We make warehouse trucks and sell them through dealers. Their customers can't find drivers for repetitive pallet runs, so we need a driverless pallet stacker that works in the aisles they already have.

1. Carry 1,400 kg, centred 600 mm from the pallet's end. Set it on beams up to 1,500 mm high. A full lift takes 20 s at most.
2. Take 800 x 1,200 and 1,000 x 1,200 mm pallets from the narrow end. Their bottoms are open between the runners. The openings are 100 mm high and reach from 73 to at least 300 mm either side of the centreline. Loads stand up to 1,700 mm tall, pallet included.
3. Width 1,050 mm at most, and no more than 600 mm of truck ahead of the pallet's end. Turning radius 1,350 mm at most.
4. Pass a 2,300 mm door with forks down. People must see over it: the body stays under 1,500 mm, though slender sensors may stand higher.
5. Weigh no more than 850 kg empty, for goods lifts.
6. Travel at 1 m/s laden with forks low, and stop within 1.5 m. Floors are dry, slope up to 2 % and have 8 mm steps.
7. Find its way without wires or tape in the floor. Watch for people ahead and along both sides, and warn them. ISO 3691-4 applies.
8. Run on 24 V and recharge unattended in 2.5 h from empty.
9. Dealers' fitters must be able to change wear parts on site with hand tools, using trade sizes.
10. We plan 300 a year at a works cost below €18,000.
11. We have a general fabrication and machine shop with a paint line, and regular suppliers of castings, forgings, mouldings, extrusions, gears, springs and electronics.

---

**What the brief asks of the structure**

x runs toward the fork tips from the cabinet's rear face, and z up from the floor. A seated pallet ends at x = 105, so the load centre is at 705. The hard cases are the rated load at full height, a stop from full speed, and an 8 mm step under one wheel.

**Design decisions**

1. **Legs under the forks, no counterweight.** With 850 kg of truck, all of it 600 mm ahead of the pallet, a counterbalanced truck has 850 x 0.6 = 510 kg m against the load's 1,400 x 0.6 = 840. It would tip. The pallets are open underneath, so two legs run below the forks on load rollers at x = 840. At 690 the castors would lift at about 0.3 m/s² with the full load raised, and a start at 0.25 on a 2 % slope asks 0.45. Much farther out than 840, the truck would turn too wide.

2. **A mast in two stages.** A single mast kept to 1,500 mm, with carriage rollers 331 mm apart, leaves about 1,000 mm of lift. Two stages of 800 mm give 1,600 and close to 1,308 mm. The fork tops go from 90 to 1,690 mm.

3. **Two rams beside the drive.** The steered drive swings in a circle of 152 mm radius about x = -180. Rams at x = -64, y = ±150 clear it by 7.6 mm. One central ram of equal area needs a tube of about 80 mm and pushes the drive at least 76 mm forward. The truck already takes 546 of its 600 mm, so that loses.

4. **Lift force.** Leaf chains double the stroke, so the rams carry 2 x (1,400 + 125) + 85 = 3,135 kg, or 30.8 kN. Two 40 mm rods have 2,513 mm² and need 12.2 MPa, about 13 with friction. The pump gives 14. Its 7.5 l/min moves the rams at 50 mm/s and the forks at 100. Each chain pulls 7.5 kN and breaks at 44.5. Ball seats at both ends keep side load off the rams.

5. **Mast rollers and forks.** The load acts 708 mm from the chains: 13.7 kN x 708 / 331 / 2 = 14.7 kN on each carriage roller, about 15.3 with the forks' weight. The rollers are rated 74 kN static. Each fork has two 20 mm sides and an 8 mm deck. One side alone sees 3.43 kN x 600 mm / 13,650 mm³ = 151 MPa at the heel. We estimate 210 MPa in the R30 fillet.

6. **One 55 mm plate for base and legs.** This leaves no weld at the leg roots. A leg of 120 x 55 mm sees 6.8 kN x 815 mm / 60,500 mm³ = 92 MPa, and an estimated 153 in its R25 root.

7. **One steered drive wheel.** Two fixed wheels steered by their speed difference need a second traction motor, gearbox and brake instead of a small steering servo, which works against the cost aim.
   - Traction: 6 N m x 20 x 0.9 = 108 N m, or 940 N at the tyre. Rolling at 2 % and a 2 % slope together ask 840 N of a 2,150 kg truck and load.
   - Steering: at most 0.8 x 4,000 N x 35 mm = 112 N m is needed to turn the tyre on the spot. The servo gives 1.27 x 215 x 0.9 = 246. A crossed roller bearing carries the drive.

8. **A sprung drive between castors.** The wheel hangs on two parallel links and a spring of 82 N/mm compressed by 40 mm. With the drive's own weight, the tyre carries about 4 kN whatever the load. It rises 10 mm and drops 15. Each pair of load rollers rocks in a bogie by 4.8 degrees, which takes a step of 8.8 mm.

9. **Sight and safety.** The navigation lidar stands on a tower and looks out above 2,000 mm. With the forks at 300 mm, a load tops out at 1,900. Two safety scanners stand out at the front corners, so that they see ahead and down both flanks. A blue floor spot and a speaker warn people. A tilt sensor on the bulkhead keeps the forks under 300 mm where the floor leans too much. Forks first, or with forks above 300 mm, the truck is held to 0.3 m/s.

10. **Bought parts.** Tyre, load rollers, castors, bearings, seals, chains, motors, pump, battery and controls are catalogue items, so dealers can stock them. The 210 Ah battery charges at 100 A through contacts on the front.

11. **Cables and hoses.** The steered motor's leads wind about one and a half turns round the steering axis, so full lock only opens or closes the coil. The carriage cable runs over a pulley beside the chains. Tip sensor leads lie in steel conduits under the fork decks. The two hoses go to fixed ram tubes and never flex with the lift.

**Making it, at 300 a year**

- Chassis, carriage and forks: mostly flat S355 and S235 plate, laser- or flame-cut and welded. This needs no form tools and serves the cost aim.
- Mast: sawn channel section, with the roller stubs' seats milled in one set-up.
- Drive seat: its bearing recess and gearbox pilot are milled after welding, so distortion doesn't shift the gear centres.
- Gear case: sand-cast iron with 1.5 degrees of draft. The volume doesn't carry a die.
- Gears: hobbed. The pinions and spur wheel are case-hardened, with their bores ground last.
- Pins, axles and stubs: turned. The pins come from bar sold tempered, so they need no heat treatment.
- Covers: 2 mm DC01, bent and rolled. The console has curved corners and is vacuum-formed in ABS over one tool.

**Assembly and service**

1. Weld and paint the chassis, mast, carriage and tower.
2. Fit bogies, rollers and castors.
3. Build the drive on a bench. Lower the chassis over it with its spring slack, and pin the links.
4. Stand the rams in place. Slide the carriage into the inner mast, close that with the screwed crosshead, and lower both in.
5. Fit and set the chains. Lowered, the carriage hangs 5 mm above the mast tie, so the chains can stretch before they go slack.
6. Fit pump, electrics, battery, scanners, top cover and tower, then end panel, side covers and console.
7. With the near side cover off, wind up the drive spring. Then bleed the rams, and test every stop.

As the tyre wears, the fitter winds up the spring and resets the droop screw. Screws behind the mast's bronze pads take up side play.

**Check against the brief**

- Payload: to be tested. The stresses above reach 210 MPa, and S355 yields at 335 or more. Fatigue isn't shown: the heels and their welds must be worked out for a full life of lifts, and the fork sides thickened if they fall short.
- Beam height: met on level floors. The fork tops reach 1,690 mm, and the pallet's runners hang 100 lower, 90 above the beam. The load test must show that forks and mast sag less. On a 2 % slope it's to be tested. Starting and stopping there asks 0.25 + 0.2 = 0.45 m/s², and the castors lift at 0.9. Sideways the slope takes 1.1 of at least 2.5 degrees.
- Lift time: 16 s by pump flow, to be tested.
- Pallets: met. The forks span 110 to 290 mm either side of the centreline and stand 90 mm high, in openings of 73 to 300 by 100. With 10 mm to spare outside and above, how truly the truck steers in is to be tested.
- Width 929 mm over the scanner hoods, and 546 mm ahead of the pallet: met, against 1,050 and 600.
- Turning radius: met, √(1,286² + 368²) = 1,338 mm to the scanner hood's corner, before rounding, of 1,350 allowed.
- Door: met, 2,060 of 2,300 mm. Body: met, about 1,340 of 1,500 mm.
- Mass: about 770 kg by our sum of the pieces. A stacker of the same class suggests 680. Both are under 850, but 770 by less than a tenth, so the first truck must be weighed.
- Speed: 1.44 m/s at rated motor speed, to be tested laden and on the 2 % slope.
- Stopping: 12 N m x 20 / 0.115 m = 2.1 kN stops truck and load from 1 m/s in 0.5 m, or 0.65 m down a 2 % slope, plus the reaction time. That asks a grip of 0.52 of the tyre, so it's to be tested on dusty floors.
- 8 mm steps: missed from a standstill. Two load rollers ask 2 x 3.4 kN x 0.75 = 5.1 kN, the castors 3.5 kN x 0.65 = 2.3, and the drive peaks at 2.3, so the truck needs a run-up. The suspension has the travel, but climbing them laden is to be tested. Stopped against a step, it can't go on, so we ask the buyer whether steps on its routes may be ramped.
- Navigation, watching for people and ISO 3691-4: to be tested. Forks first, watching for people is missed, as those beyond the load go unseen.
- 24 V supply: met, by battery, motors and controls alike. Charging: 210 / 100 = 2.1 h, to be tested.
- Service by hand tools: to be tried with a dealer.
- Cost: not costed. Prices and shop hours must be added up against €18,000 before release. The single drive, flat plate and sand casting serve it.

**Weak spots, and what must change**

- With the rated load at full height, we estimate that the truck stands only 3.5 degrees sideways, or 2.5 with the load 50 mm off centre. The long legs cost about 0.4 of a degree: one leg that carries the 13.6 kN of both flexes 7.0 mm, on a track of 400, where a leg to 690 would flex 4.4.
- Rollers and drive leave the castors 21.1 - 13.6 - 4.0 = 3.5 kN. Mass times height is 1,400 x 2.44 + 750 x 0.8 = 4,016 kg m with the load raised, so the castors lift at 3.5 kN x 1,057 mm / 4,016 kg m = 0.9 m/s². The truck starts and stops at 0.25 there, and a 2 % slope adds 0.2. If the supply fails, the brake gives about 1.0, or 1.2 with the slope, so the castors lift and the truck nods on its spring. It tips over only at (3.5 x 1,057 + 4.0 x 1,020) / 4,016 = 1.9. If it nods too far under test, the traction drive, brake and controllers need a buffered supply, so that the truck keeps to the ramp.
- Forks first, it's slow, because no scanner looks straight past the load. It could still crush someone against a rack, so it may go forks first only in zones where a gate or fixed safety scanner stops it as soon as someone enters. The truck needs a safe radio link for that, and each site costs extra.
- The mast tracks are S355 under an estimated contact stress of 755 MPa. Their wear needs a life test, and a harder steel if they fail it.
- There is no service door. Reaching the controls means taking covers off.

**To do next**

The model that follows doesn't have the radio link yet. All three points hold up its release.

1. Test the tipping, both sideways and under full brake, and find the tilt sensor's limit, which must lie above a 2 % slope.
2. Settle how the forks-first zones are closed: what lets the truck in but notices a person, and which zone's signal the truck obeys. Then add the link that stops it.
3. Get the buyer's answer on ramps.

design.py (build123d, millimetres) builds the pieces and their assembly, and ends with product, the parts list, where each made piece names the folder of its shop programs. Its other words: bodies: what moves as one, the first standing still; joins: how the copies of a body hold; joints: a tree, each at 0 in the pose drawn; stops: copies that meet at the end of a range; loops: pins that close a linkage; couples: gears, screws, belts and cables; rolls: how it runs on the floor; springs: their two ends; cables: drawn only; order: each copy with the way it comes from, and how far; show: about six seconds of the product at work; along: threaded on before the wire is fixed; carries: the load of its use; yearly: how many are made in a year; spec: the ratings, loads, sizes and flows of such a product; drives: what moves each axis; tools: tool points with their payload; unit: two parts of one bought reducer or screw. Part 1 of 6:

FILE: design.py
"""Slim driverless pallet stacker, 1,400 kg: steered drive wheel, two-stage mast, sensor tower.

x runs toward the fork tips from the cabinet's rear face, y across, z up from the floor.
"""

import math
from typing import NamedTuple

from build123d import *


# ---------------------------------------------------------------- cabinet
HEIGHT = 2060
FRONT = -340
HALF = 330  # half the cabinet's width
CORNER = 80
TOP = 1308
SKIN = 2  # covers
BASE_LOW, BASE_TOP, SKIRT_T = 35, 205, 8
CORNER_X, CORNER_Y = FRONT + CORNER, HALF - CORNER  # centre of the front corner
WALL_T = 10  # side walls, bulkhead and battery shelf
WALL_Y = HALF - 2 * SKIN - WALL_T  # inner face of a side wall
WALL_TOP = TOP - SKIN
BULKHEAD_X, PORTAL_Y, PORTAL_Z = -119, 190, 670  # the drive swings in the bulkhead's portal
SHELF_Z = 680  # underside of the battery shelf
RIM_Z = 1165  # the console slopes at 45 degrees from this rim at the front
CONSOLE_L, CONSOLE_H, CONSOLE_T = 238, 20, 3.6
RIB, RIB_Z = (20, 360, 4), 1154  # flat bars behind the end panel's top and bottom edges; the oil tank comes out past their ends
PANEL_END = -228  # the end panel's returns reach so far under the side covers
COVER_SCREW_X, COVER_SCREW_Z = -243, (260, 700, 1100)
COVER_LOW = BASE_TOP + 1
COVER_EDGE = 1490  # z - x along the side cover's sloping top edge
WAIST_TOP, WAIST_LOW = 1122, 268  # where the waisted edge leaves the corner
WAIST = [(190, 1085), (148, 1020), (124, 930), (106, 760), (101, 600), (106, 470), (142, 375), (200, 308)]  # y, z
STRIP_W, STRIP_Z = 44, (500, 880)
DOT_D, DOT_Z = 52, 965
CHARGE_Z, CHARGE_SIZE = 335, (250, 62)
FRONT_STOP_Z = 1116
SIDE_STOP = (-160, 1165)
CUP_D, CUP_FLANGE, CUP_DEPTH, CUP_PCD, CUP_T = 70, 92, 22, 81, 3
PENDANT = (-212, 1030)  # socket in the far side
BUTTON_HOLE, BUTTON_NOTCH = 22.3, (3.2, 14.5)  # IEC 60947-5-1 panel hole
BUTTONS = [(89, -165), (161, -165), (161, -250), (89, -250)]  # up the slope, across; the last is the key switch
SCREEN_AT, SCREEN_SIZE, SCREEN_CUT = (135, 175), (130, 180), (104, 154)
CONSOLE_SCREWS = [(u, y) for y in (300, -300) for u in (132, 206)]
CONSOLE_SPACER = 15
SCANNER_TURN, SCANNER_OUT = 130, 161  # from the centre of the front corner
SCANNER_WAY = Vector(1, 0).rotate(Axis.Z, SCANNER_TURN)
SCANNER_AT = (CORNER_X + SCANNER_OUT * SCANNER_WAY.X, CORNER_Y + SCANNER_OUT * SCANNER_WAY.Y)
HOOD_T = 8
RAIL_T, RAIL_Z = 10, (38, 78)
SCAN_Z, SCAN_SLOT, CHEEK_SPINE = 108, 40, 15  # the scanners look down both flanks, over the rails and through a slot in each cheek
SKIRT_LEAD_HOLE = 25  # passes a scanner's M12 plug
EDGE_W, EDGE_H, EDGE_LEAD_Y = 20, 14, -255  # safety edge round the mast's opening

# ---------------------------------------------------------------- tower
COLUMN_X, COLUMN_SIZE, COLUMN_WALL, COLUMN_R = -194, (120, 100), 4, 10
COLUMN_LOW, COLUMN_TOP = 1140, 1865
COLUMN_FRONT, COLUMN_REAR = COLUMN_X - COLUMN_SIZE[0] / 2, COLUMN_X + COLUMN_SIZE[0] / 2
COLUMN_COVER_W, COLUMN_COVER_Z = 20, (1335, 1859)  # the cover on the column's back reaches so far round its sides
HAND_HOLE, HAND_HOLE_Z = 60, (1640, 1790)  # behind that cover, to plug the tower's leads
FOOT_T, FOOT_SIZE = 15, (180, 150)
HEAD_X, HEAD_TOP, HEAD_PLATE_T = -224, 1988, 12
HEAD_LONG, HEAD_WIDE = (92, 76), (90, 72)  # half sizes, at the bottom and at the top
HEAD_BAND = 30  # upright band round the head's foot
LIDAR_X, LIDAR_H, LIDAR_PLATE_T, LIDAR_POST = -230, 118, 5, 60
LAMP_AT, LAMP_TILT, LAMP_D = (-322, 1803), 40, 76
CAMERA_AT, CAMERA_TILT, CAMERA_W, CAMERA_Z = (-320, 1670), 45, 90, (1610, 1666)
BRACKET_T = 3
GROMMET_HOLE, GROMMET_RIM = 16, 2.5

# ---------------------------------------------------------------- legs and forks
FRAME_Z, FRAME_T = 20, 55
FRAME_TOP = FRAME_Z + FRAME_T
FORK_Y, FORK_W, FORK_L, FORK_LOW, FORK_TOP = 200, 180, 1220, 26, 90  # for 800 x 1,200 and 1,000 x 1,200 open pallets
FORK_SIDE_T, DECK_T = 20, 8
HEEL, HEEL_R = 75, 30  # 210 MPa in the heel's fillet at the rated load
PALLET_X, PADDLE_TRAVEL = HEEL + HEEL_R, 8  # a seated pallet lies flat, with its end where the fillet has run out, and presses the paddles so far
TIP = HEEL + FORK_L
TIP_L, TIP_TAPER, TIP_R, NOSE_T, NOSE_WALL = 120, 30, 30, 25, 14  # each tip narrows so much a side over this length
LEG_W, LEG_END = 120, 980
LEG_ROOT_R = 25  # 153 MPa in the legs' roots at the rated load
ROLLER_X, ROLLER_PITCH, ROLLER_D, ROLLER_W, AXLE_D = 840, 105, 80, 70, 20
BOGIE_T, BOGIE_GAP, BOGIE_RISE = 10, 72, 10  # each pair of rollers rocks between two plates, on a pin so far above the axles
BUSH_FLANGE, BOGIE_PLAY, LEG_WINDOW_R = (30, 1.5), 0.5, 12  # only the flanges of its bushes touch the milled window
AXLE_END_D, AXLE_STOP_HOLE = 12, 21  # the axles' ends stand in holes of the leg, which limit the rocking
WINDOW = (204, 84)
CASTOR_AT, CASTOR_H, CASTOR_D, CASTOR_TRAIL, CASTOR_HOLES, CASTOR_SHELF_T = (-245, 238), 128, 100, 28, (84, 72), 20

# ---------------------------------------------------------------- mast: two stages, so that it closes within the cabinet
STROKE = 800  # of each stage; the forks rise 1,600
MAST_X, MAST_W, MAST_H, MAST_T = -52.5, 101, 45, 15
MAST_FRONT, MAST_REAR = MAST_X - MAST_W / 2, MAST_X + MAST_W / 2
MAST_STEP = MAST_H + 4  # from one roller-carrying face to the next
INNER_Y = WALL_Y - MAST_STEP
CHEEK_Y, CHEEK_T = INNER_Y - MAST_STEP, 15
TIE_T, TIE_X, CROSSHEAD_T = 15, (-14, 6), 25  # the tie passes the guard's screws with 6 to spare
INNER_LOW, INNER_TOP = FRAME_TOP + TIE_T, TOP - CROSSHEAD_T
SETTLE, OVERRUN = 5, 3  # at the ends of the lift the carriage still hangs on its chains, so far over the tie and under the crosshead; the anchors set this and take up wear
MAST_GUIDE_Z, FORK_GUIDE_Z = (125, 470), (131, 462)  # the rated load presses each roller on its track with 15.3 kN, 755 MPa
GUIDE_D, GUIDE_W, GUIDE_BORE, GUIDE_HUB, STUB_COLLAR = 70.4, 29, 30, 24, 3
STUB_D, STUB_FLANGE, STUB_BEVEL, STUB_LAND = 40, 52, 9, 10  # each stub fits its bore, and its bevel is filled with weld, which sees 24 MPa at the rated load
PAD_D, PAD_L, PAD_PLAY = 22, 18, 0.5  # a screw behind each pad sets the side play and takes up 6 of wear; the channels are greased by brush, with the mast raised
CHEEK_FRONT = MAST_X - 38
PLATE_X, PLATE_T, PLATE_TOP, SHANK_Z = 10, 20, 470, 300  # carriage
SHEAVE_X, SHEAVE_Y, SHEAVE_Z, SHEAVE_R, SHEAVE_W, CHAIN_D = -48, 72, 1222, 45, 34, 12
SHEAVE_BEARING = (25, 62, 25.4)  # 3305-2RS
HANGER_T, HANGER_GAP, SHEAVE_SHIM = 12, 42, 2  # shims of 0 to 4 on each side of a sheave fill what the welding leaves, to 0.2 of play
PULLEY_Y = -22
BEAM_Z, BEAM_T, BEAM_FRONT = 1020, 20, -25
GUARD_Y, GUARD_FIX_Y, GUARD_TONGUE = 196, 105, (10, 10)
PIN_FLANGE_T, PIN_FIX = 5, 6.5  # a pin's flange, and from the pin to the screw that holds it
LUG_Z, LUG_T, LUG_WINDOW = 290, 20, (50, 76)  # the window in the carriage plate leaves room for the anchor's nuts and a spanner
RAM_X, RAM_Y, ROD_D, TUBE_D, TUBE_WALL = -64, 150, 40, 60, 5
TUBE_Z, PORT_Z, GLAND_Z = (107, 1090), 800, 1092
BALL_H, SHOULDER, SHOULDER_PLAY = 8, (12, 20), 1  # each ram stands between two ball seats, kept by shoulder screws with end play, so that it takes no side load
HOSE_D, HOSE_BEND, HOSE_Y = 14, 100, 72
ENCODER_AT, WIRE_AT = (-66, 25), (-74, 25)
SLACK_X, SLACK_Z, SLACK_SIZE, SLACK_PITCH = -56, 1115, (26, 28, 94), 40  # a switch presses on each fixed run of chain, and opens if that gives way
JUNCTION_Z, SEATING_Z = 215, 135

# ---------------------------------------------------------------- drive unit
STEER_X, SWEEP = -180, 152
WHEEL_D, WHEEL_W, HUB_D, WHEEL_PCD = 230, 70, 180, 72
AXLE_Z = WHEEL_D / 2
MODULE, BACKLASH = 2, 0.16
MOTOR_TEETH, SPUR_TEETH, BEVEL_TEETH, CROWN_TEETH = 18, 60, 7, 42
PINION_TEETH, RING_TEETH, PLANETARY = 20, 123, 35
LAY_Y = MODULE * (MOTOR_TEETH + SPUR_TEETH) / 2
PINION_R, PINION_ANGLE = MODULE * (PINION_TEETH + RING_TEETH) / 2, 130
PINION_AT = (PINION_R * math.cos(math.radians(PINION_ANGLE)), PINION_R * math.sin(math.radians(PINION_ANGLE)))
CASE_Y, CASE_D, CASE_T, CASE_BORE, CASE_DEPTH, CASE_PCD, NECK_W, BOSS_D, BOSS_H, DRAFT = 48, 166, 62, 134, 45, 148, 104, 84, 16, 1.5
WHEEL_BEARING, WHEEL_BEARING_Y = (30, 55, 17), (20, 93)  # 32006
LAY_BEARING, LAY_BEARING_Z, LAY_SET_BACK, LAY_STAND_OUT = (20, 47, 15.25), 183, 1.25, 3.25  # 30204, back to back; a cone's front lies so far behind its cup's back, and its back stands so far out of the cup
CROWN_Y = (37, 72)
SHIM = 0.5  # at each bearing cup, chosen on assembly: one of a pair sets the bevel gears' mesh, the other takes up the end float
PAN_Z, PAN_H, PAN_D, PAN_FLOOR, LID_T = 240, 42, 200, 10, 8
SPUR_Z, SPUR_W = 255, 20
RING_Z, RING_H = PAN_Z + PAN_H + LID_T, 26
SLEW, SLEW_PCD = (90, 210, 25), (112, 187)
SLEW_Z = RING_Z + RING_H
SEAT_T, SEAT_RECESS, SEAT_R = 20, 2, 124
SEAT_Z = SLEW_Z + SLEW[2] - SEAT_RECESS
SEAT_TOP = SEAT_Z + SEAT_T
STOOL_H, MOTOR_FLANGE, MOTOR_SQUARE, MOTOR_D, MOTOR_PCD, NOSE_D = 23, 160, 130, 128, 145, 70
VENT_D, VENT_TOP, VENT_Z, VENT_SLOT, BREATHER_R = 76, 13, 8.5, (12, 44), 72  # the gearbox breathes up a gap round the motor's nose, and out through the stool, 100 above the oil
MOTOR_Z, MOTOR_H, BRAKE_H, TACHO_H = SLEW_Z + SLEW[2] + STOOL_H, 146, 48, 28
PINION_Z, PINION_W = 295, 22
ZERO_AT = (-87, -73)
STEER_STOP, PEG_D, PEG_R, PEG_ANGLE, PEG_L, PEG_DEEP, STOP_PIN_L = 125, 10, 111.5, 30, 30, 14, 40  # a peg on the gear meets a pin under the seat at this lock, before the leads are tight
LINK_X, LINK_W, LINK_H, LINK_L, LINK_Y, LINK_Z = -189.5, 90, 36, 120, -285, (385, 465)
LINK_LUG_T, LINK_PLAY, PIN_D = 15, 0.5, 20
STOP_ARM, STOP_Z = 70, 419  # a pin between the links: the lower one meets it when the wheel has risen 10
DROOP, DROOP_ARM, DROOP_L = 15, 74, 60  # a screw in the upper one meets it when the wheel has dropped so far; backed out, it allows 28
SPRING_Y, SPRING_D, SPRING_WIRE, SPRING_COILS, SPRING_FREE, SPRING_L = -155, 85, 11, 4.5, 146, 106  # 82 N/mm, 3.3 kN; with the drive's weight 4 kN on the tyre
CAP_Z, CAP_T, CUP_SEAT = 490, 12, 4
JACK_M, JACK_L, JACK_NUT, ADJUSTER_T = 16, 110, 8, 10  # the adjuster runs down 42, and the spring is slack after 40; adjuster and droop screw follow the tyre's wear, to its limit of 10
SPRING_Z = SHELF_Z - CUP_SEAT - SPRING_L
MOTOR_WAY = (-145, 70)  # notch in the battery shelf, into which the traction motor lifts out: its end and width

# ---------------------------------------------------------------- supply and controls
BATTERY = (195, 470, 250)
BATTERY_EARS = [(y, z) for y in (247, -247) for z in (712, 926)]
BATTERY_EYE_Y, BATTERY_GRIP_Z = 150, 880
PUMP_AT, PUMP_Z = (-190, 250), 440
TRAY_T, TRAY_Y, TRAY_Z = 6, 305, (958, 1122)
SLOT_Y, SLOT_Z = 38, (1090, 1134)  # cable way through the bulkhead
CLAMP_Z, CLAMP_PITCH, CLAMP_H = 1151, 20, 27  # holds the carriage's cable
COIL_R, COIL_Z = 75, (594, 654)
COIL_LEADS = [(14, 0, 0), (6, 11, 7), (6, 14, 0), (6, 11, -7)]  # the leads to the traction motor, its encoder, its brake and the encoder's safe output: diameter, and how far above and outside the first
COIL_CLAMP_X, COIL_CLAMP_PITCH, COIL_CLAMP_H = -227, 28, 36
BOARD_T, BOARD_POST = 1.6, 8
BOARD_AT, BOARD_SIZE, BOARD_HOLES = (-5, 1022), (140, 100), (130, 90)
BOARD_PLUGS = {"switched": (-35, -36), "supply": (45, -36), "inputs": (0, -36), "pump": (-50, 32), "valve": (-25, 32), "lamp": (0, 32), "speaker": (25, 32), "strip": (50, 32)}
LIGHT_PLUG = (0, 256)
LIGHT_Z, LIGHT_SIZE, LIGHT_HOLES, LENS_T = 740, (78, 530), [(y, z) for y in (-32, 32) for z in (-250, 0, 250)], 3
MAST_SWITCHES = [(-209, 300), (-256, 870)]  # the first sees the carriage's cheek while the forks are under 300 high, the second the inner mast until that is at its top


class Device(NamedTuple):
    """A bought unit in a flanged case: its place (y, z), size, screws and keyed sockets (across, up, diameter)."""

    at: tuple
    size: tuple
    m: int
    sockets: list


def rows(across, ups, d=12):
    return [(u, v, d) for v in ups for u in across]


ON_TRAY = {
    "Traction drive": Device((-243, 1040), (120, 156, 55), 4, [(-35, -20, 18), (-5, -20, 18), (35, -45, 24), *rows((-30, 30), (20, 48))]),
    "Safety controller": Device((-124, 1040), (84, 156, 70), 4, rows((-26, 0, 26), (55, 33, 11, -11, -33, -55)) + rows((-13,), (44, -44), 9) + [(13, 44, 9)]),
    "Vehicle controller": Device((146, 1040), (132, 156, 60), 4, rows((-48, -16, 16, 48), (48, 20, -10, -40))),
    "Steering drive": Device((262, 1040), (76, 156, 40), 4, rows((-16, 16), (40, 5, -35), 14)),
}
ON_BULKHEAD = {
    "Main contactor": Device((278, 772), (64, 84, 61), 5, [(-20, -4, 18), (-20, 19, 18), (10, -20, 10)]),
    "Fuse block": Device((278, 866), (68, 92, 61), 5, rows((-20, 0, 20), (22, -22), 16) + [(-20, 0, 18)]),
    "Converter": Device((-280, 790), (64, 110, 38), 4, rows((-14, 14), (0,)) + [(14, 24, 12)]),
    "Network switch": Device((-170, 1200), (110, 100, 32), 4, rows((-40, -20, 0, 20, 40), (-18, 14))),
    "Speaker": Device((170, 1200), (70, 100, 30), 4, [(0, -20, 10)]),
    "Tilt sensor": Device((-260, 1230), (44, 56, 24), 4, [(0, 0, 12)]),
}
DEVICE_FLANGE, SOCKET_H = 4.5, 10
ISOLATOR_AT, ISOLATOR_HOLE = (BULKHEAD_X - 36, ON_BULKHEAD["Main contactor"].at[1]), 18  # the contactor's knob, on the far side


def device_screws(device):
    w, h, _ = device.size
    return [(u, v) for u in ((7 - w / 2, w / 2 - 7) if w > 72 else (0,)) for v in (6.5 - h / 2, h / 2 - 6.5)]


# ================================================================ features that many pieces share
PITCH = {3: 0.5, 4: 0.7, 5: 0.8, 6: 1, 8: 1.25, 10: 1.5, 12: 1.75, 16: 2}
CLEAR = {3: 3.4, 4: 4.5, 5: 5.5, 6: 6.6, 8: 9, 10: 11, 12: 13.5}
SUNK = {3: 6.72, 5: 11.2, 6: 13.44, 8: 17.92, 10: 22.4, 12: 26.88}  # heads of ISO 10642
DOWN, UP = (0, 0, -1), (0, 0, 1)
ON_Z = (Align.CENTER, Align.CENTER, Align.MIN)
UNDER_Z = (Align.CENTER, Align.CENTER, Align.MAX)
POINT = math.tan(math.radians(31))  # of a 118 degree drill
EDGE_BREAK, FLAME_BREAK = 0.3, 1  # cut edges that a hand meets are broken so much, after the laser and after the torch; the models leave that out


class Holes(NamedTuple):
    """Like holes: mouths, diameter, full depth and way in; a pitch if tapped, a countersink, a counterbore (d, depth)."""

    at: list
    d: float
    depth: float
    along: tuple = DOWN
    pitch: float = 0
    blind: bool = False
    sink: float = 0
    cbore: tuple = ()
    ream: bool = False

    @property
    def drill_d(self):
        return round(self.d - self.pitch + 0.001, 1) if self.pitch else round(self.d - 0.3 * self.ream, 2)

    @property
    def drill_depth(self):
        """A blind hole is drilled past its tap or reamer; a large reamer is fed on to its stop, 0.5 over the drill's cone."""
        return self.depth + (3 * self.pitch + (0.5 if self.d > 20 else 1.5) * self.ream) * self.blind


def tapped(at, m, depth, along=DOWN, blind=False, pitch=0):
    return Holes(at, m, depth, along, pitch or PITCH[m], blind)


def sunk(at, m, depth, along=DOWN):
    return Holes(at, CLEAR[m], depth, along, sink=SUNK[m])


def level(points, z):
    return [(x, y, z) for x, y in points]


def polar(pcd, count, start=0):
    return [(pcd / 2 * math.cos(a), pcd / 2 * math.sin(a)) for a in (math.radians(start + 360 * k / count) for k in range(count))]


def grid(dx, dy, x=0, y=0):
    return [(x + i * dx / 2, y + j * dy / 2) for i in (-1, 1) for j in (-1, 1)]


def both(points):
    """The points and their mirror images across the centre line."""
    return [*points, *((x, -y, *r) for x, y, *r in reversed(points))]


def drill(table):
    """Cuts a table of holes into the piece that is being built."""
    for h in table:
        mouths = [Plane(p, z_dir=h.along) for p in h.at]
        with Locations(*mouths):
            Cylinder(h.d / 2, h.depth, align=ON_Z, mode=Mode.SUBTRACT)
            if h.sink:
                Cone(h.sink / 2, h.d / 2, (h.sink - h.d) / 2, align=ON_Z, mode=Mode.SUBTRACT)
            if h.cbore:
                Cylinder(h.cbore[0] / 2, h.cbore[1], align=ON_Z, mode=Mode.SUBTRACT)
            if h.blind:
                Cylinder(h.drill_d / 2, h.drill_depth, align=ON_Z, mode=Mode.SUBTRACT)
        if h.blind:
            with Locations(*[mouth.offset(h.drill_depth) for mouth in mouths]):
                Cone(h.drill_d / 2, 0, h.drill_d / 2 * POINT, align=ON_Z, mode=Mode.SUBTRACT)


def outline(corners):
    """A sketch through corners (x, y) or (x, y, radius)."""
    points = [c[:2] for c in corners]
    if sum(a[0] * b[1] - a[1] * b[0] for a, b in zip(points, points[1:] + points[:1])) < 0:
        points.reverse()
    with BuildSketch() as flat:
        Polygon(*points, align=None)
        for x, y, radius in (c for c in corners if len(c) > 2):
            fillet(flat.vertices().sort_by_distance((x, y, 0))[0], radius)
    return flat.sketch


class Fold(NamedTuple):
    """A bent sheet seen along its bends: the corners of its middle line, the inner radii and the thickness."""

    line: list
    radii: list
    t: float


def folded(fold):
    points = [Vector(*p) for p in fold.line]
    ways = [(b - a).normalized() for a, b in zip(points, points[1:])]
    sides = []
    for side in (1, -1):
        corners = []
        for k, p in enumerate(points):
            before, after = ways[max(k - 1, 0)], ways[min(k, len(ways) - 1)]
            q = p + Vector(0, 0, side).cross(before + after) * (fold.t / 2 / (1 + before.dot(after)))
            bend = [fold.radii[k - 1] + fold.t * (before.cross(after).Z * side < 0)] if 0 < k < len(ways) else []
            corners.append((q.X, q.Y, *bend))
        sides.append(corners)
    return outline(sides[0] + sides[1][::-1])


class Turned(NamedTuple):
    """A turned piece along z from start: the steps (diameter, end z[, thread pitch]) outside and inside, its chamfers, and weld bevels at its start and on its first shoulder."""

    start: float
    outside: list
    inside: list = []
    edge: float = 0.5
    bevel: float = 0
    shoulder_bevel: float = 0


def contour(start, steps, edge, way, bevel=0, shoulder_bevel=0):
    """Corners (r, z) of one side of a turned piece; way is 1 outside and -1 inside. Grooves keep their sharp edges."""
    sizes, points = [way * s[0] for s in steps], []
    for k, (d, end, *pitch) in enumerate(steps):
        begin, r, c = steps[k - 1][1] if k else start, d / 2, max(edge, 0.7 * sum(pitch))
        first = k == 0 or sizes[k] > max(sizes[:k])
        last = k == len(steps) - 1 or sizes[k] > max(sizes[k + 1:])
        lead, tail = (bevel or c, shoulder_bevel or c) if k == 0 and way > 0 else (c, c)
        points += [(r - way * lead, begin), (r, begin + lead)] if first and lead else [(r, begin)]
        points += [(r, end - tail), (r - way * tail, end)] if last and tail else [(r, end)]
    return points


def half_section(turned):
    end = turned.outside[-1][1]
    inside = contour(turned.start, turned.inside, turned.edge, -1) if turned.inside else [(0, turned.start), (0, end)]
    return Plane.XZ * outline(contour(turned.start, turned.outside, turned.edge, 1, turned.bevel, turned.shoulder_bevel) + inside[::-1])


def gear_outline(teeth):
    """Involute spur teeth of 20 degrees, the first on +x."""
    pitch = MODULE * teeth / 2
    base, tip, root = pitch * math.cos(math.radians(20)), pitch + 1.05 * MODULE, pitch - 1.25 * MODULE  # the blank sets the tips
    involute = lambda r: math.sqrt(max(r / base, 1) ** 2 - 1) - math.acos(min(base / r, 1))
    half = lambda r: (math.pi * MODULE / 2 - BACKLASH) / (2 * pitch) + involute(pitch) - involute(r)
    at = lambda r, a: (r * math.cos(a), r * math.sin(a))
    radii = [tip - 1.75 * MODULE * (5 - i) / 5 for i in range(6)]
    heel = half(radii[0]) + 0.35 * MODULE / root
    flank = [(root, heel), (root + 0.15 * MODULE, heel - 0.24 * MODULE / root), *((r, half(r)) for r in radii)]
    with BuildLine() as tooth:
        Spline(*[at(r, -a) for r, a in flank])
        ThreePointArc(at(tip, -half(tip)), at(tip, 0), at(tip, half(tip)))
        Spline(*[at(r, a) for r, a in flank[::-1]])
        ThreePointArc(at(root, heel), at(root, math.pi / teeth), at(root, math.tau / teeth - heel))
    return Face(Wire([edge.rotate(Axis.Z, 360 * k / teeth) for k in range(teeth) for edge in tooth.edges()]))


def keyway(key, bore):
    """Width of a DIN 6885 keyway in a hub, and how far it reaches from the axis."""
    return key, bore / 2 + {5: 2.3, 6: 2.8, 8: 3.3}[key]


def aim(at, z, x=None):
    return Location(Plane(at, x_dir=x, z_dir=z))


# ================================================================ chassis: one weldment
ROLLER_XS = (ROLLER_X - ROLLER_PITCH / 2, ROLLER_X + ROLLER_PITCH / 2)
LEG_IN, LEG_OUT = FORK_Y - LEG_W / 2, FORK_Y + LEG_W / 2
SKIRT_IN = HALF - SKIRT_T
BOGIE_W, BOGIE_Z = BOGIE_GAP + 2 * BOGIE_T, ROLLER_D / 2 + BOGIE_RISE
LEG_WINDOW = BOGIE_W + 2 * (BUSH_FLANGE[1] + BOGIE_PLAY)
PIVOT_LOCK = (LEG_W + LEG_WINDOW) / 4
RAM_FEET = [(RAM_X, RAM_Y), (RAM_X, -RAM_Y)]


def shoulder_holes(t, z, along):
    """For the rams' shoulder screws, whose heads lie sunk in a plate of that thickness."""
    return [Holes(level(RAM_FEET, z), 20, t - (SHOULDER[1] - BALL_H - SHOULDER_PLAY), along, blind=True), Holes(level(RAM_FEET, z), CLEAR[12], t, along)]


BASE_FRAME_HOLES = [
    *(Holes([(ROLLER_X, s * LEG_OUT, BOGIE_Z - FRAME_Z)], PIN_D, LEG_W, (0, -s, 0), ream=True) for s in (1, -1)),
    *(Holes([(x, s * LEG_OUT, ROLLER_D / 2 - FRAME_Z) for x in ROLLER_XS], AXLE_STOP_HOLE, LEG_W, (0, -s, 0)) for s in (1, -1)),
    tapped(level(both([(ROLLER_X, FORK_Y + PIVOT_LOCK)]), FRAME_T), 6, FRAME_TOP - BOGIE_Z - 7),
    *shoulder_holes(FRAME_T, 0, UP),
    Holes(level(both([(BEAM_FRONT + SKIN / 2, GUARD_FIX_Y)]), FRAME_T), GUARD_TONGUE[0] + 0.5, GUARD_TONGUE[1] + 2, blind=True),
    Holes(level(both([(ROLLER_X + s * (WINDOW[0] / 2 + 20), FORK_Y) for s in (-1, 1)]), FRAME_T), CLEAR[6], FRAME_T),  # hold it on the mill
]


def make_base_frame(stock=0):
    """With stock, the windows are as the torch leaves them."""
    between = FORK_Y - FORK_W / 2 - 6
    half = [(-112, SKIRT_IN), (0, SKIRT_IN), (0, LEG_OUT, LEG_ROOT_R), (LEG_END - 30, LEG_OUT), (LEG_END, LEG_OUT - 24), (LEG_END, LEG_IN + 24),
            (LEG_END - 30, LEG_IN), (0, LEG_IN, LEG_ROOT_R), (0, between, 10), (50, between, 15)]
    with BuildPart() as frame:
        with BuildSketch():
            add(outline(both(half)))
            with Locations((STEER_X, 0)):
                Circle(SWEEP, mode=Mode.SUBTRACT)  # the drive swings here
            with Locations((ROLLER_X, FORK_Y), (ROLLER_X, -FORK_Y)):
                RectangleRounded(WINDOW[0] - 2 * stock, LEG_WINDOW - 2 * stock, LEG_WINDOW_R - stock, mode=Mode.SUBTRACT)
        extrude(amount=FRAME_T)
        drill(BASE_FRAME_HOLES)
    return frame.part


SKIRT = Fold(both([(0, HALF - SKIRT_T / 2), (FRONT + SKIRT_T / 2, HALF - SKIRT_T / 2)]), [CORNER - SKIRT_T] * 2, SKIRT_T)
DIAGONAL = math.sqrt(0.5)
SCANNER_LEAD_Z, SKIRT_GRIP = 172, SKIRT_T + 1  # a grommet spans the wall and its curve
SKIRT_HOLES = [Holes([(CORNER_X + CORNER * SCANNER_WAY.X, s * (CORNER_Y + CORNER * SCANNER_WAY.Y), SCANNER_LEAD_Z - BASE_LOW)], SKIRT_LEAD_HOLE, SKIRT_T + 3, (-SCANNER_WAY.X, -s * SCANNER_WAY.Y, 0)) for s in (1, -1)]


def make_skirt():
    with BuildPart() as skirt:
        extrude(folded(SKIRT), BASE_TOP - BASE_LOW)
        drill(SKIRT_HOLES)
    return skirt.part


CASTOR_SHELF_HOLES = [tapped(level(grid(*CASTOR_HOLES, *CASTOR_AT), CASTOR_SHELF_T), 8, CASTOR_SHELF_T)]


def make_castor_shelf():
    inner, front = CASTOR_AT[1] - 48, FRONT + SKIRT_T
    with BuildPart() as shelf:
        extrude(outline([(front, inner), (BULKHEAD_X, inner), (BULKHEAD_X, SKIRT_IN), (front, SKIRT_IN, CORNER - SKIRT_T)]), CASTOR_SHELF_T)
        drill(CASTOR_SHELF_HOLES)
    return shelf.part


SCANNER_SCREWS = [(SCANNER_AT[0] + x, SCANNER_AT[1] + y) for x, y in polar(100, 4, SCANNER_TURN + 45)]
SCANNER_HOOD_HOLES = [sunk(level(SCANNER_SCREWS, HOOD_T), 5, HOOD_T), sunk(level(SCANNER_SCREWS, 0), 5, HOOD_T, UP)]  # from both faces: one piece serves both sides


def make_scanner_hood():
    with BuildPart() as hood:
        with BuildSketch():
            add(outline([(FRONT + 20, 105), (FRONT - 8, 105), (-360, 262, 60), (-446, 368, 20), (-372, 465, 20), (-236, 455, 30), (-165, HALF + 8), (-165, 105)]))
            add(outline([(0, 0), (0, HALF), (FRONT, HALF, CORNER), (FRONT, 0)]), mode=Mode.SUBTRACT)
        extrude(amount=HOOD_T)
        drill(SCANNER_HOOD_HOLES)
    return hood.part


def make_hood_cheek():
    low, top, out = RAIL_Z[0], BASE_TOP - HOOD_T, HALF + 112
    under, over, spine = SCAN_Z - SCAN_SLOT / 2, SCAN_Z + SCAN_SLOT / 2, HALF + CHEEK_SPINE
    with BuildPart() as cheek:
        extrude(outline([(HALF, low), (HALF + 45, low), (out, under - 8, 6), (out, under), (spine, under, 8), (spine, over, 8), (out, over, 6), (out, top), (HALF, top)]), HOOD_T)
    return cheek.part


CHEEK_AT = -250


def make_side_rail():
    with BuildPart() as rail:
        extrude(outline([(CHEEK_AT + HOOD_T, HALF), (-12, HALF), (-12, HALF + 10), (-45, HALF + 42, 20), (CHEEK_AT + HOOD_T, HALF + 42)]), RAIL_T)
    return rail.part


def channel_section():
    """Mast channel: its back on y = 0, its flanges toward +y."""
    w, inner = MAST_W / 2, MAST_W / 2 - MAST_T
    return outline([(-w, 0), (w, 0), (w, MAST_H), (inner, MAST_H), (inner, MAST_T), (-inner, MAST_T), (-inner, MAST_H), (-w, MAST_H)])


OUTER_L = WALL_TOP - FRAME_TOP
REAR_SCREW_Y, REAR_SCREW_Z = WALL_Y - 8, [FRAME_TOP + OUTER_L / 2 + dz for dz in (-420, 0, 420)]
OUTER_CHANNEL_HOLES = [tapped([(MAST_W / 2, WALL_Y - REAR_SCREW_Y, z - FRAME_TOP) for z in REAR_SCREW_Z], 5, 12, (-1, 0, 0), True)]


def make_outer_channel():
    with BuildPart() as channel:
        extrude(channel_section(), OUTER_L)
        drill(OUTER_CHANNEL_HOLES)
    return channel.part


RIM = RIM_Z - FRONT  # z - x in the plane of the console's rim
RIM_END = FRONT + CONSOLE_L * DIAGONAL
LIP_X = RIM_END + (RIM + RIM_END - TOP)  # the top cover's lip rises from here to the console
TOP_SCREW_X = -40
WALL_HOLES = [tapped([(COVER_SCREW_X, z, WALL_T) for z in COVER_SCREW_Z], 5, WALL_T), tapped([(TOP_SCREW_X, WALL_TOP, WALL_T / 2)], 5, 12, (0, -1, 0), True)]
PUMP_SCREWS = [(PUMP_AT[0] + dx, PUMP_Z) for dx in (-25, 41)]
FAR_WALL_HOLES = WALL_HOLES + [sunk(level(PUMP_SCREWS, 0), 10, WALL_T, UP)]
LUG_XS = (LINK_X - LINK_W / 2 - LINK_PLAY - LINK_LUG_T, LINK_X + LINK_W / 2 + LINK_PLAY)


def wall_outline():
    with BuildSketch() as wall:
        add(outline([(CORNER_X, BASE_TOP), (MAST_REAR, BASE_TOP), (MAST_REAR, WALL_TOP), (LIP_X - 2, WALL_TOP), (RIM_END - 1.5, RIM + RIM_END - 2.5), (CORNER_X, RIM + CORNER_X - 1)]))
        with Locations(SIDE_STOP):
            Circle(CUP_D / 2 + 2, mode=Mode.SUBTRACT)
            with Locations(*polar(CUP_PCD, 3, 270)):
                Circle(5.5, mode=Mode.SUBTRACT)  # room for the cup's nuts
        with Locations((LINK_X, 825), (LINK_X, 585)):
            RectangleRounded(76, 130, 20, mode=Mode.SUBTRACT)  # hand holes
    return wall.sketch


def make_near_wall():
    with BuildPart() as wall:
        with BuildSketch():
            add(wall_outline())
            with Locations((LINK_X, sum(LINK_Z) / 2)):
                RectangleRounded(LINK_W + 2 * LINK_PLAY, LINK_Z[1] - LINK_Z[0] + LINK_H + 14, 5, mode=Mode.SUBTRACT)  # the links go in here
        extrude(amount=WALL_T)
        drill(WALL_HOLES)
    return wall.part


def make_far_wall():
    with BuildPart() as wall:
        with BuildSketch():
            add(wall_outline())
            with Locations(PENDANT):
                Circle(20, mode=Mode.SUBTRACT)
            with Locations(ISOLATOR_AT):
                Circle(ISOLATOR_HOLE / 2, mode=Mode.SUBTRACT)
        extrude(amount=WALL_T)
        drill(FAR_WALL_HOLES)
    return wall.part


FOOT_Z = COLUMN_LOW + FOOT_SIZE[1] / 2
FOOT_SCREWS = grid(FOOT_SIZE[0] - 40, FOOT_SIZE[1] - 50, 0, FOOT_Z)
TRAY_SCREWS = [(y, z) for y in (-175, 218) for z in (TRAY_Z[0] + 14, TRAY_Z[1] - 14)]
TOP_SCREW_Y = (-300, 300)


def screws_of(devices, m):
    return [(d.at[0] - u, d.at[1] + v) for d in devices.values() if d.m == m for u, v in device_screws(d)]


BULKHEAD_HOLES = [
    *(tapped(level(at, 0), m, WALL_T, UP) for m, at in ((10, FOOT_SCREWS), (8, BATTERY_EARS), (5, TRAY_SCREWS + screws_of(ON_BULKHEAD, 5)), (4, screws_of(ON_BULKHEAD, 4)))),
    tapped(level(MAST_SWITCHES, 0), 12, WALL_T, UP, pitch=1),
    tapped([(y, WALL_TOP, WALL_T / 2) for y in TOP_SCREW_Y], 5, 12, (0, -1, 0), True),
    tapped([(PULLEY_Y + s * CLAMP_PITCH / 2, CLAMP_Z, WALL_T) for s in (-1, 1)], 6, WALL_T),
]


def make_bulkhead():
    with BuildPart() as bulkhead:
        with BuildSketch():
            half = [(WALL_Y, WALL_TOP), (WALL_Y, FRAME_TOP), (PORTAL_Y, FRAME_TOP), (PORTAL_Y, PORTAL_Z, 30)]
            add(outline(half + [(-y, *rest) for y, *rest in half[::-1]]))
            with Locations((0, sum(SLOT_Z) / 2)):
                RectangleRounded(2 * SLOT_Y, SLOT_Z[1] - SLOT_Z[0], 10, mode=Mode.SUBTRACT)
            with Locations(ON_BULKHEAD["Speaker"].at):
                Circle(22, mode=Mode.SUBTRACT)
        extrude(amount=WALL_T)
        drill(BULKHEAD_HOLES)
    return bulkhead.part


BATTERY_SHELF_HOLES = [sunk([(LINK_X, SPRING_Y, WALL_T)], 8, WALL_T), tapped([(COIL_CLAMP_X, s * COIL_CLAMP_PITCH / 2 - COIL_R, 0) for s in (-1, 1)], 5, WALL_T, UP)]


def make_battery_shelf():
    front, side, (way_end, way) = BULKHEAD_X - BATTERY[0], BATTERY[1] / 2 + 2, MOTOR_WAY
    half = [(BULKHEAD_X, WALL_Y), (-214, WALL_Y), (-214, side, 15), (front, side, 15), (front, way / 2, 8), (way_end, way / 2, 25)]  # cables pass at the front corners
    with BuildPart() as shelf:
        extrude(outline(both(half)), WALL_T)
        drill(BATTERY_SHELF_HOLES)
    return shelf.part


FIXED_CHAIN_X, LIVE_CHAIN_X = SHEAVE_X - SHEAVE_R, SHEAVE_X + SHEAVE_R
ENCODER_SCREWS = [(ENCODER_AT[0] + dx, ENCODER_AT[1]) for dx in (-31, 31)]
SLACK_SCREWS = both([(SLACK_X, SHEAVE_Y + s * SLACK_PITCH / 2) for s in (-1, 1)])
ANCHOR_BEAM_HOLES = [Holes(level(both([(FIXED_CHAIN_X, SHEAVE_Y)]), BEAM_T), CLEAR[12], BEAM_T), *(tapped(level(at, BEAM_T), 4, 10, blind=True) for at in (ENCODER_SCREWS, SLACK_SCREWS))]


def make_anchor_beam():
    """It stands clear of the rams. Its welds stop at the notches behind the anchors' nuts."""
    back, end = BULKHEAD_X + WALL_T, RAM_Y - TUBE_D / 2 - 20
    half = [(back, SHEAVE_Y - 20), (back + 3, SHEAVE_Y - 17), (back + 3, SHEAVE_Y + 17), (back, SHEAVE_Y + 20), (back, end + 30), (back + 10, end + 30), (back + 30, end, 20), (BEAM_FRONT, end, 25)]
    with BuildPart() as beam:
        extrude(outline(both(half)), BEAM_T)
        drill(ANCHOR_BEAM_HOLES)
    return beam.part


GUARD_SHELF_HOLES = [tapped(level(both([(BEAM_FRONT, GUARD_FIX_Y)]), WALL_T / 2), 5, 12, (-1, 0, 0), True)]


def make_guard_shelf():
    with BuildPart() as shelf:
        with BuildSketch():
            add(outline(both([(BULKHEAD_X + WALL_T, GUARD_Y - SKIN - 1), (BEAM_FRONT, GUARD_Y - SKIN - 1, 5)])))
            with Locations(*RAM_FEET):
                Circle(TUBE_D / 2 + 4, mode=Mode.SUBTRACT)  # the rams lean freely in these
            with Locations(*both([(RAM_X, HOSE_Y)])):
                Circle(18, mode=Mode.SUBTRACT)  # passes a hose with its nut
        extrude(amount=WALL_T)
        drill(GUARD_SHELF_HOLES)
    return shelf.part


def pin_holes(centres, d, t):
    """Reamed holes for flanged pins, each with the tapped hole of its screw above it."""
    return [Holes(level(centres, t), d, t, ream=True), tapped([(u, v + d / 2 + PIN_FIX, t) for u, v in centres], 5, t)]


LUG_PINS = [(LINK_Y, z) for z in LINK_Z] + [(LINK_Y + STOP_ARM, STOP_Z)]
LINK_LUG_HOLES = pin_holes(LUG_PINS, PIN_D, LINK_LUG_T)


def make_link_lug():
    """A rib from the castor shelf to the battery shelf, so that the drive's moment does not bend the side wall."""
    low, rib, nose = CASTOR_H + CASTOR_SHELF_T, 56 - WALL_Y, LINK_Y + STOP_ARM + PIN_D
    with BuildPart() as lug:
        extrude(outline([(-WALL_Y, low), (rib, low), (rib, LINK_Z[0] - 60, 30), (nose, STOP_Z - 25, 18), (nose, STOP_Z + 30, 18), (rib, LINK_Z[1] + 45, 30),
                         (rib, SHELF_Z - 70, 30), (rib + 45, SHELF_Z - 12), (rib + 45, SHELF_Z), (-WALL_Y, SHELF_Z)]), LINK_LUG_T)
        drill(LINK_LUG_HOLES)
    return lug.part


TAB_T = 8
CONSOLE_TAB_HOLES = [tapped(level(CONSOLE_SCREWS[:2], TAB_T), 5, TAB_T)]


def make_console_tab():
    with BuildPart() as tab:
        extrude(outline([(118, WALL_Y), (118, WALL_Y - 30, 8), (220, WALL_Y - 30, 8), (220, WALL_Y)]), TAB_T)
        drill(CONSOLE_TAB_HOLES)
    return tab.part


AXLE_END = (LEG_W - BOGIE_W) / 2
ROLLER_AXLE = Turned(0, [(AXLE_END_D, AXLE_END), (AXLE_D - 0.03, LEG_W - AXLE_END), (AXLE_END_D, LEG_W)])


def make_roller_axle():
    with BuildPart() as axle:
        revolve(half_section(ROLLER_AXLE), Axis.Z)
    return axle.part


BUSH_D, BUSH_L, BOGIE_EYE = 23, 20, 17
BOGIE_PLATE_HOLES = [
    Holes([(0, BOGIE_RISE, BOGIE_T)], BUSH_D, BOGIE_T, sink=BUSH_D + 2 * BUSH_FLANGE[1], ream=True),
    Holes([(x - ROLLER_X, 0, BOGIE_T) for x in ROLLER_XS], AXLE_D, BOGIE_T, ream=True),
    tapped([(x - ROLLER_X, BOGIE_EYE + 1, BOGIE_T / 2) for x in ROLLER_XS], 5, BOGIE_EYE - 7, (0, -1, 0)),
]


def make_bogie_plate():
    end, flat, peak = ROLLER_PITCH / 2 + BOGIE_EYE + 1, ROLLER_PITCH / 2 - 10, BOGIE_RISE + BUSH_D / 2 + 8
    half = [(end, -BOGIE_EYE + 1, 14), (end, BOGIE_EYE + 1, 12), (flat, BOGIE_EYE + 1, 10), (12, peak, 25)]
    with BuildPart() as plate:
        extrude(outline(half + [(-x, y, r) for x, y, r in half[::-1]]), BOGIE_T)
        drill(BOGIE_PLATE_HOLES)
    return plate.part


BOGIE_PIN = Turned(0, [(PIN_D - 0.03, LEG_W / 2 + PIVOT_LOCK - 3.2), (PIN_D - 2, LEG_W / 2 + PIVOT_LOCK + 3.2), (PIN_D - 0.03, LEG_W)])


def make_bogie_pin():
    with BuildPart() as pin:
        revolve(half_section(BOGIE_PIN), Axis.Z)  # a set screw stands in the groove
    return pin.part


# ================================================================ inner mast
INNER_L = INNER_TOP - INNER_LOW
CROSSHEAD_SCREWS = [(s * (MAST_W - MAST_T) / 2, y) for s in (-1, 1) for y in (11, 31)]
INNER_CHANNEL_HOLES = [Holes([(0, 0, z - INNER_LOW) for z in MAST_GUIDE_Z], STUB_D, MAST_T, (0, 1, 0)), tapped(level(CROSSHEAD_SCREWS, INNER_L), 8, 18, blind=True)]


def make_inner_channel():
    with BuildPart() as channel:
        extrude(channel_section(), INNER_L)
        drill(INNER_CHANNEL_HOLES)
    return channel.part


def make_mast_tie():
    """Its front corners are cut away, so that it passes the lower mast switch unseen."""
    flange, back = INNER_Y - MAST_H, CHEEK_FRONT + 12
    half = [(TIE_X[1], INNER_Y), (MAST_FRONT, INNER_Y), (MAST_FRONT, flange), (back, flange, 6), (back, CHEEK_Y - CHEEK_T, 6), (TIE_X[0], CHEEK_Y - CHEEK_T, 14)]
    with BuildPart() as tie:
        extrude(outline(both(half)), TIE_T)
    return tie.part


CROSSHEAD_HOLES = [
    sunk(level(both([(MAST_X + x, INNER_Y - y) for x, y in CROSSHEAD_SCREWS]), CROSSHEAD_T), 8, CROSSHEAD_T),
    *shoulder_holes(CROSSHEAD_T, CROSSHEAD_T, DOWN),
    tapped([(*WIRE_AT, 0)], 5, 12, UP, True),
]


def make_crosshead():
    with BuildPart() as crosshead:
        with BuildSketch():
            with Locations((MAST_X, 0)):
                RectangleRounded(MAST_W + 8, 2 * INNER_Y, 4)
            with Locations(*both([(MAST_X, CHEEK_Y + (STUB_COLLAR + GUIDE_W - CHEEK_T) / 2)])):
                RectangleRounded(62, CHEEK_T + STUB_COLLAR + GUIDE_W + 7, 3, mode=Mode.SUBTRACT)  # the carriage's upper rollers and their eyes rise into these
        extrude(amount=CROSSHEAD_T)
        drill(CROSSHEAD_HOLES)
    return crosshead.part


HANGER_HOLES = pin_holes([(0, 0)], SHEAVE_BEARING[0], HANGER_T)


def make_sheave_hanger():
    top = INNER_TOP - SHEAVE_Z
    with BuildPart() as hanger:
        extrude(outline([(-38, top), (-28, -30, 24), (28, -30, 24), (38, top)]), HANGER_T)
        drill(HANGER_HOLES)
    return hanger.part


STUB_CLIP = STUB_COLLAR + GUIDE_HUB
STUB_L, PAD_Z = STUB_CLIP + 4, MAST_STEP - MAST_T - PAD_PLAY - PAD_L
ROLLER_STUB = Turned(-MAST_T, [(STUB_D - 0.05, 0), (STUB_FLANGE, STUB_COLLAR - 1), (STUB_D, STUB_COLLAR), (GUIDE_BORE - 0.02, STUB_CLIP), (28.6, STUB_CLIP + 1.6), (GUIDE_BORE - 0.02, STUB_L)],
                     bevel=STUB_BEVEL)  # groove for DIN 471 30 x 1.5
ROLLER_STUB_HOLES = [Holes([(0, 0, STUB_L)], PAD_D, STUB_L - PAD_Z + 2, blind=True, ream=True), tapped([(0, 0, -MAST_T)], 10, MAST_T + PAD_Z - 2, UP)]


def make_roller_stub():
    with BuildPart() as stub:
        revolve(half_section(ROLLER_STUB), Axis.Z)
        drill(ROLLER_STUB_HOLES)
    return stub.part


THRUST_PAD = Turned(0, [(PAD_D + 0.02, PAD_L)])


def make_thrust_pad():
    """A solid plug between its screw and the channel's web; a light press keeps it in its stub while the mast is put together."""
    with BuildPart() as pad:
        revolve(half_section(THRUST_PAD), Axis.Z)
    return pad.part


SHEAVE_LIP = (SHEAVE_W - SHEAVE_BEARING[2]) / 2
SHEAVE = Turned(0, [(2 * SHEAVE_R + 8, 6), (2 * SHEAVE_R - CHAIN_D, SHEAVE_W - 6), (2 * SHEAVE_R + 8, SHEAVE_W)],
                [(54, SHEAVE_LIP), (SHEAVE_BEARING[1], SHEAVE_W - SHEAVE_LIP), (65, SHEAVE_W - SHEAVE_LIP + 2.15), (SHEAVE_BEARING[1], SHEAVE_W)])  # groove for DIN 472 62 x 2


def make_sheave():
    with BuildPart() as sheave:
        revolve(half_section(SHEAVE), Axis.Z)
    return sheave.part


HANGER_OUT = SHEAVE_Y + HANGER_GAP / 2 + HANGER_T
HANGER_IN = SHEAVE_Y - HANGER_GAP / 2 - HANGER_T
SHEAVE_PIN = Turned(-PIN_FLANGE_T, [(49, 0), (SHEAVE_BEARING[0] - 0.02, 2 * HANGER_OUT)], edge=1)
SHEAVE_PIN_HOLES = [Holes([(0, -SHEAVE_BEARING[0] / 2 - PIN_FIX, -PIN_FLANGE_T)], CLEAR[5], PIN_FLANGE_T, UP)]


def make_sheave_pin():
    with BuildPart() as pin:
        revolve(half_section(SHEAVE_PIN), Axis.Z)
        drill(SHEAVE_PIN_HOLES)
    return pin.part


SPACER_L = (HANGER_GAP - SHEAVE_BEARING[2]) / 2 - SHEAVE_SHIM - 0.1
SHEAVE_SPACER = Turned(0, [(33, SPACER_L)], [(25.2, SPACER_L)])


def make_sheave_spacer():
    with BuildPart() as spacer:
        revolve(half_section(SHEAVE_SPACER), Axis.Z)
    return spacer.part


PULLEY_L = 2 * (HANGER_IN - SHEAVE_SHIM) - 0.6  # it runs between two more packs of shims
PULLEY_AT = PULLEY_Y + PULLEY_L / 2
CARRIAGE_CABLE_D = 8

CABLE_PULLEY = Turned(0, [(2 * SHEAVE_R + 8, PULLEY_AT - 6), (2 * SHEAVE_R - CARRIAGE_CABLE_D, PULLEY_AT + 6), (2 * SHEAVE_R + 8, 2 * PULLEY_AT), (36, PULLEY_L)], [(25.2, PULLEY_L)])


def make_cable_pulley():
    with BuildPart() as pulley:
        revolve(half_section(CABLE_PULLEY), Axis.Z)
    return pulley.part


# ================================================================ carriage and forks
DECK_Z, DECK_X = FORK_TOP - DECK_T, PLATE_X + PLATE_T
DECK_W = FORK_W - 2 * FORK_SIDE_T
JUNCTION_SCREWS = [(PULLEY_Y + dy, JUNCTION_Z) for dy in (-46, 46)]
SEATING_SCREWS = [(s * FORK_Y + dy, SEATING_Z) for s in (1, -1) for dy in (-34, 34)]
SEATING_LEAD, TIP_LEAD = (FORK_Y - 25, SEATING_Z + 62), (FORK_Y - 52, 122)
CARRIAGE_PLATE_HOLES = [
    tapped(level(JUNCTION_SCREWS, 0), 4, 10, UP, True),
    tapped(level(SEATING_SCREWS, PLATE_T), 4, 10, DOWN, True),
    Holes([(s * y, z, PLATE_T) for s in (1, -1) for y, z in (SEATING_LEAD, TIP_LEAD)], 14, PLATE_T),
]


def make_carriage_plate():
    y = FORK_Y + FORK_W / 2
    with BuildPart() as plate:
        with BuildSketch():
            add(outline([(-y, DECK_Z), (y, DECK_Z), (y, PLATE_TOP, 4), (-y, PLATE_TOP, 4)]))
            with Locations(*[(s * SHEAVE_Y, LUG_Z + LUG_T / 2) for s in (1, -1)]):
                RectangleRounded(*LUG_WINDOW, 10, mode=Mode.SUBTRACT)
        extrude(amount=PLATE_T)
        drill(CARRIAGE_PLATE_HOLES)
    return plate.part


CARRIAGE_CHEEK_HOLES = [Holes([(MAST_X, z, CHEEK_T) for z in FORK_GUIDE_Z], STUB_D, CHEEK_T)]


def make_carriage_cheek():
    low, top = INNER_LOW + SETTLE, INNER_TOP - STROKE - OVERRUN  # these edges stay just clear of the tie and of the crosshead at the ends of the lift
    with BuildPart() as cheek:
        with BuildSketch():
            add(outline([(PLATE_X, low), (PLATE_X, PLATE_TOP - 8), (PLATE_X - 21, top), (CHEEK_FRONT, top, 20), (CHEEK_FRONT, low, 20)]))
            with Locations((MAST_X, FORK_GUIDE_Z[1])):
                Circle(STUB_D / 2 + STUB_LAND)
        extrude(amount=CHEEK_T)
        drill(CARRIAGE_CHEEK_HOLES)
    return cheek.part


CHAIN_LUG_HOLES = [Holes([(LIVE_CHAIN_X, 0, LUG_T)], CLEAR[12], LUG_T)]


def make_chain_lug():
    """Its tongue fills the width of the plate's window; it is welded along its wings and at the tongue's end, away from the nuts."""
    tongue = LUG_WINDOW[0] / 2 - 0.2
    with BuildPart() as lug:
        extrude(outline(both([(DECK_X - 6, tongue), (PLATE_X, tongue), (PLATE_X, tongue + 16), (0, tongue + 16, 6), (LIVE_CHAIN_X - 14, 16, 12)])), LUG_T)
        drill(CHAIN_LUG_HOLES)
    return lug.part


NOSE_X, TIP_LOW = TIP - TIP_L, DECK_Z - NOSE_T


def make_fork_side():
    with BuildPart() as side:
        extrude(outline([(PLATE_X, FORK_LOW, 10), (LEG_END + 20, FORK_LOW), (NOSE_X, TIP_LOW), (NOSE_X, FORK_TOP), (HEEL, FORK_TOP, HEEL_R), (HEEL, SHANK_Z, 60), (DECK_X + 5, PLATE_TOP - 6),
                         (DECK_X, PLATE_TOP - 6), (DECK_X, DECK_Z), (PLATE_X, DECK_Z)]), FORK_SIDE_T)
    return side.part


def tip_plan(start):
    """Half the plan of a fork's tip, from between the sides."""
    return [(start, DECK_W / 2), (NOSE_X, DECK_W / 2), (NOSE_X, FORK_W / 2), (TIP, FORK_W / 2 - TIP_TAPER, TIP_R)]


TIP_LEAD_X = DECK_X + 22


def make_fork_deck():
    with BuildPart() as deck:
        with BuildSketch():
            add(outline(both(tip_plan(DECK_X))))
            with Locations((ROLLER_X, 0)):
                RectangleRounded(*WINDOW, 25, mode=Mode.SUBTRACT)  # the load rollers stand in this window
            with Locations((TIP_LEAD_X, DECK_W / 2), (TIP_LEAD_X, -DECK_W / 2)):
                RectangleRounded(28, 32, 8, mode=Mode.SUBTRACT)  # the tip sensor's cable goes down here
        extrude(amount=DECK_T)
    return deck.part


NOSE_Z = TIP_LOW + NOSE_T / 2
FORK_NOSE_HOLES = [tapped([(TIP, 0, NOSE_T / 2)], 12, NOSE_WALL, (-1, 0, 0), pitch=1)]


def make_fork_nose():
    """A horseshoe under the deck: it takes the knocks, and the sensor lies back in it."""
    root = NOSE_X - 30
    with BuildPart() as nose:
        extrude(outline(both([(TIP - NOSE_WALL, 40, 15), (root, DECK_W / 2 - 14), *tip_plan(root)])), NOSE_T)
        drill(FORK_NOSE_HOLES)
    return nose.part


CONDUIT_D, CONDUIT_WALL, CONDUIT_X = 8, 1, (TIP_LEAD_X + 22, NOSE_X - 130)
CONDUIT_Y, CONDUIT_Z = FORK_Y - DECK_W / 2 + CONDUIT_D / 2, DECK_Z - CONDUIT_D / 2
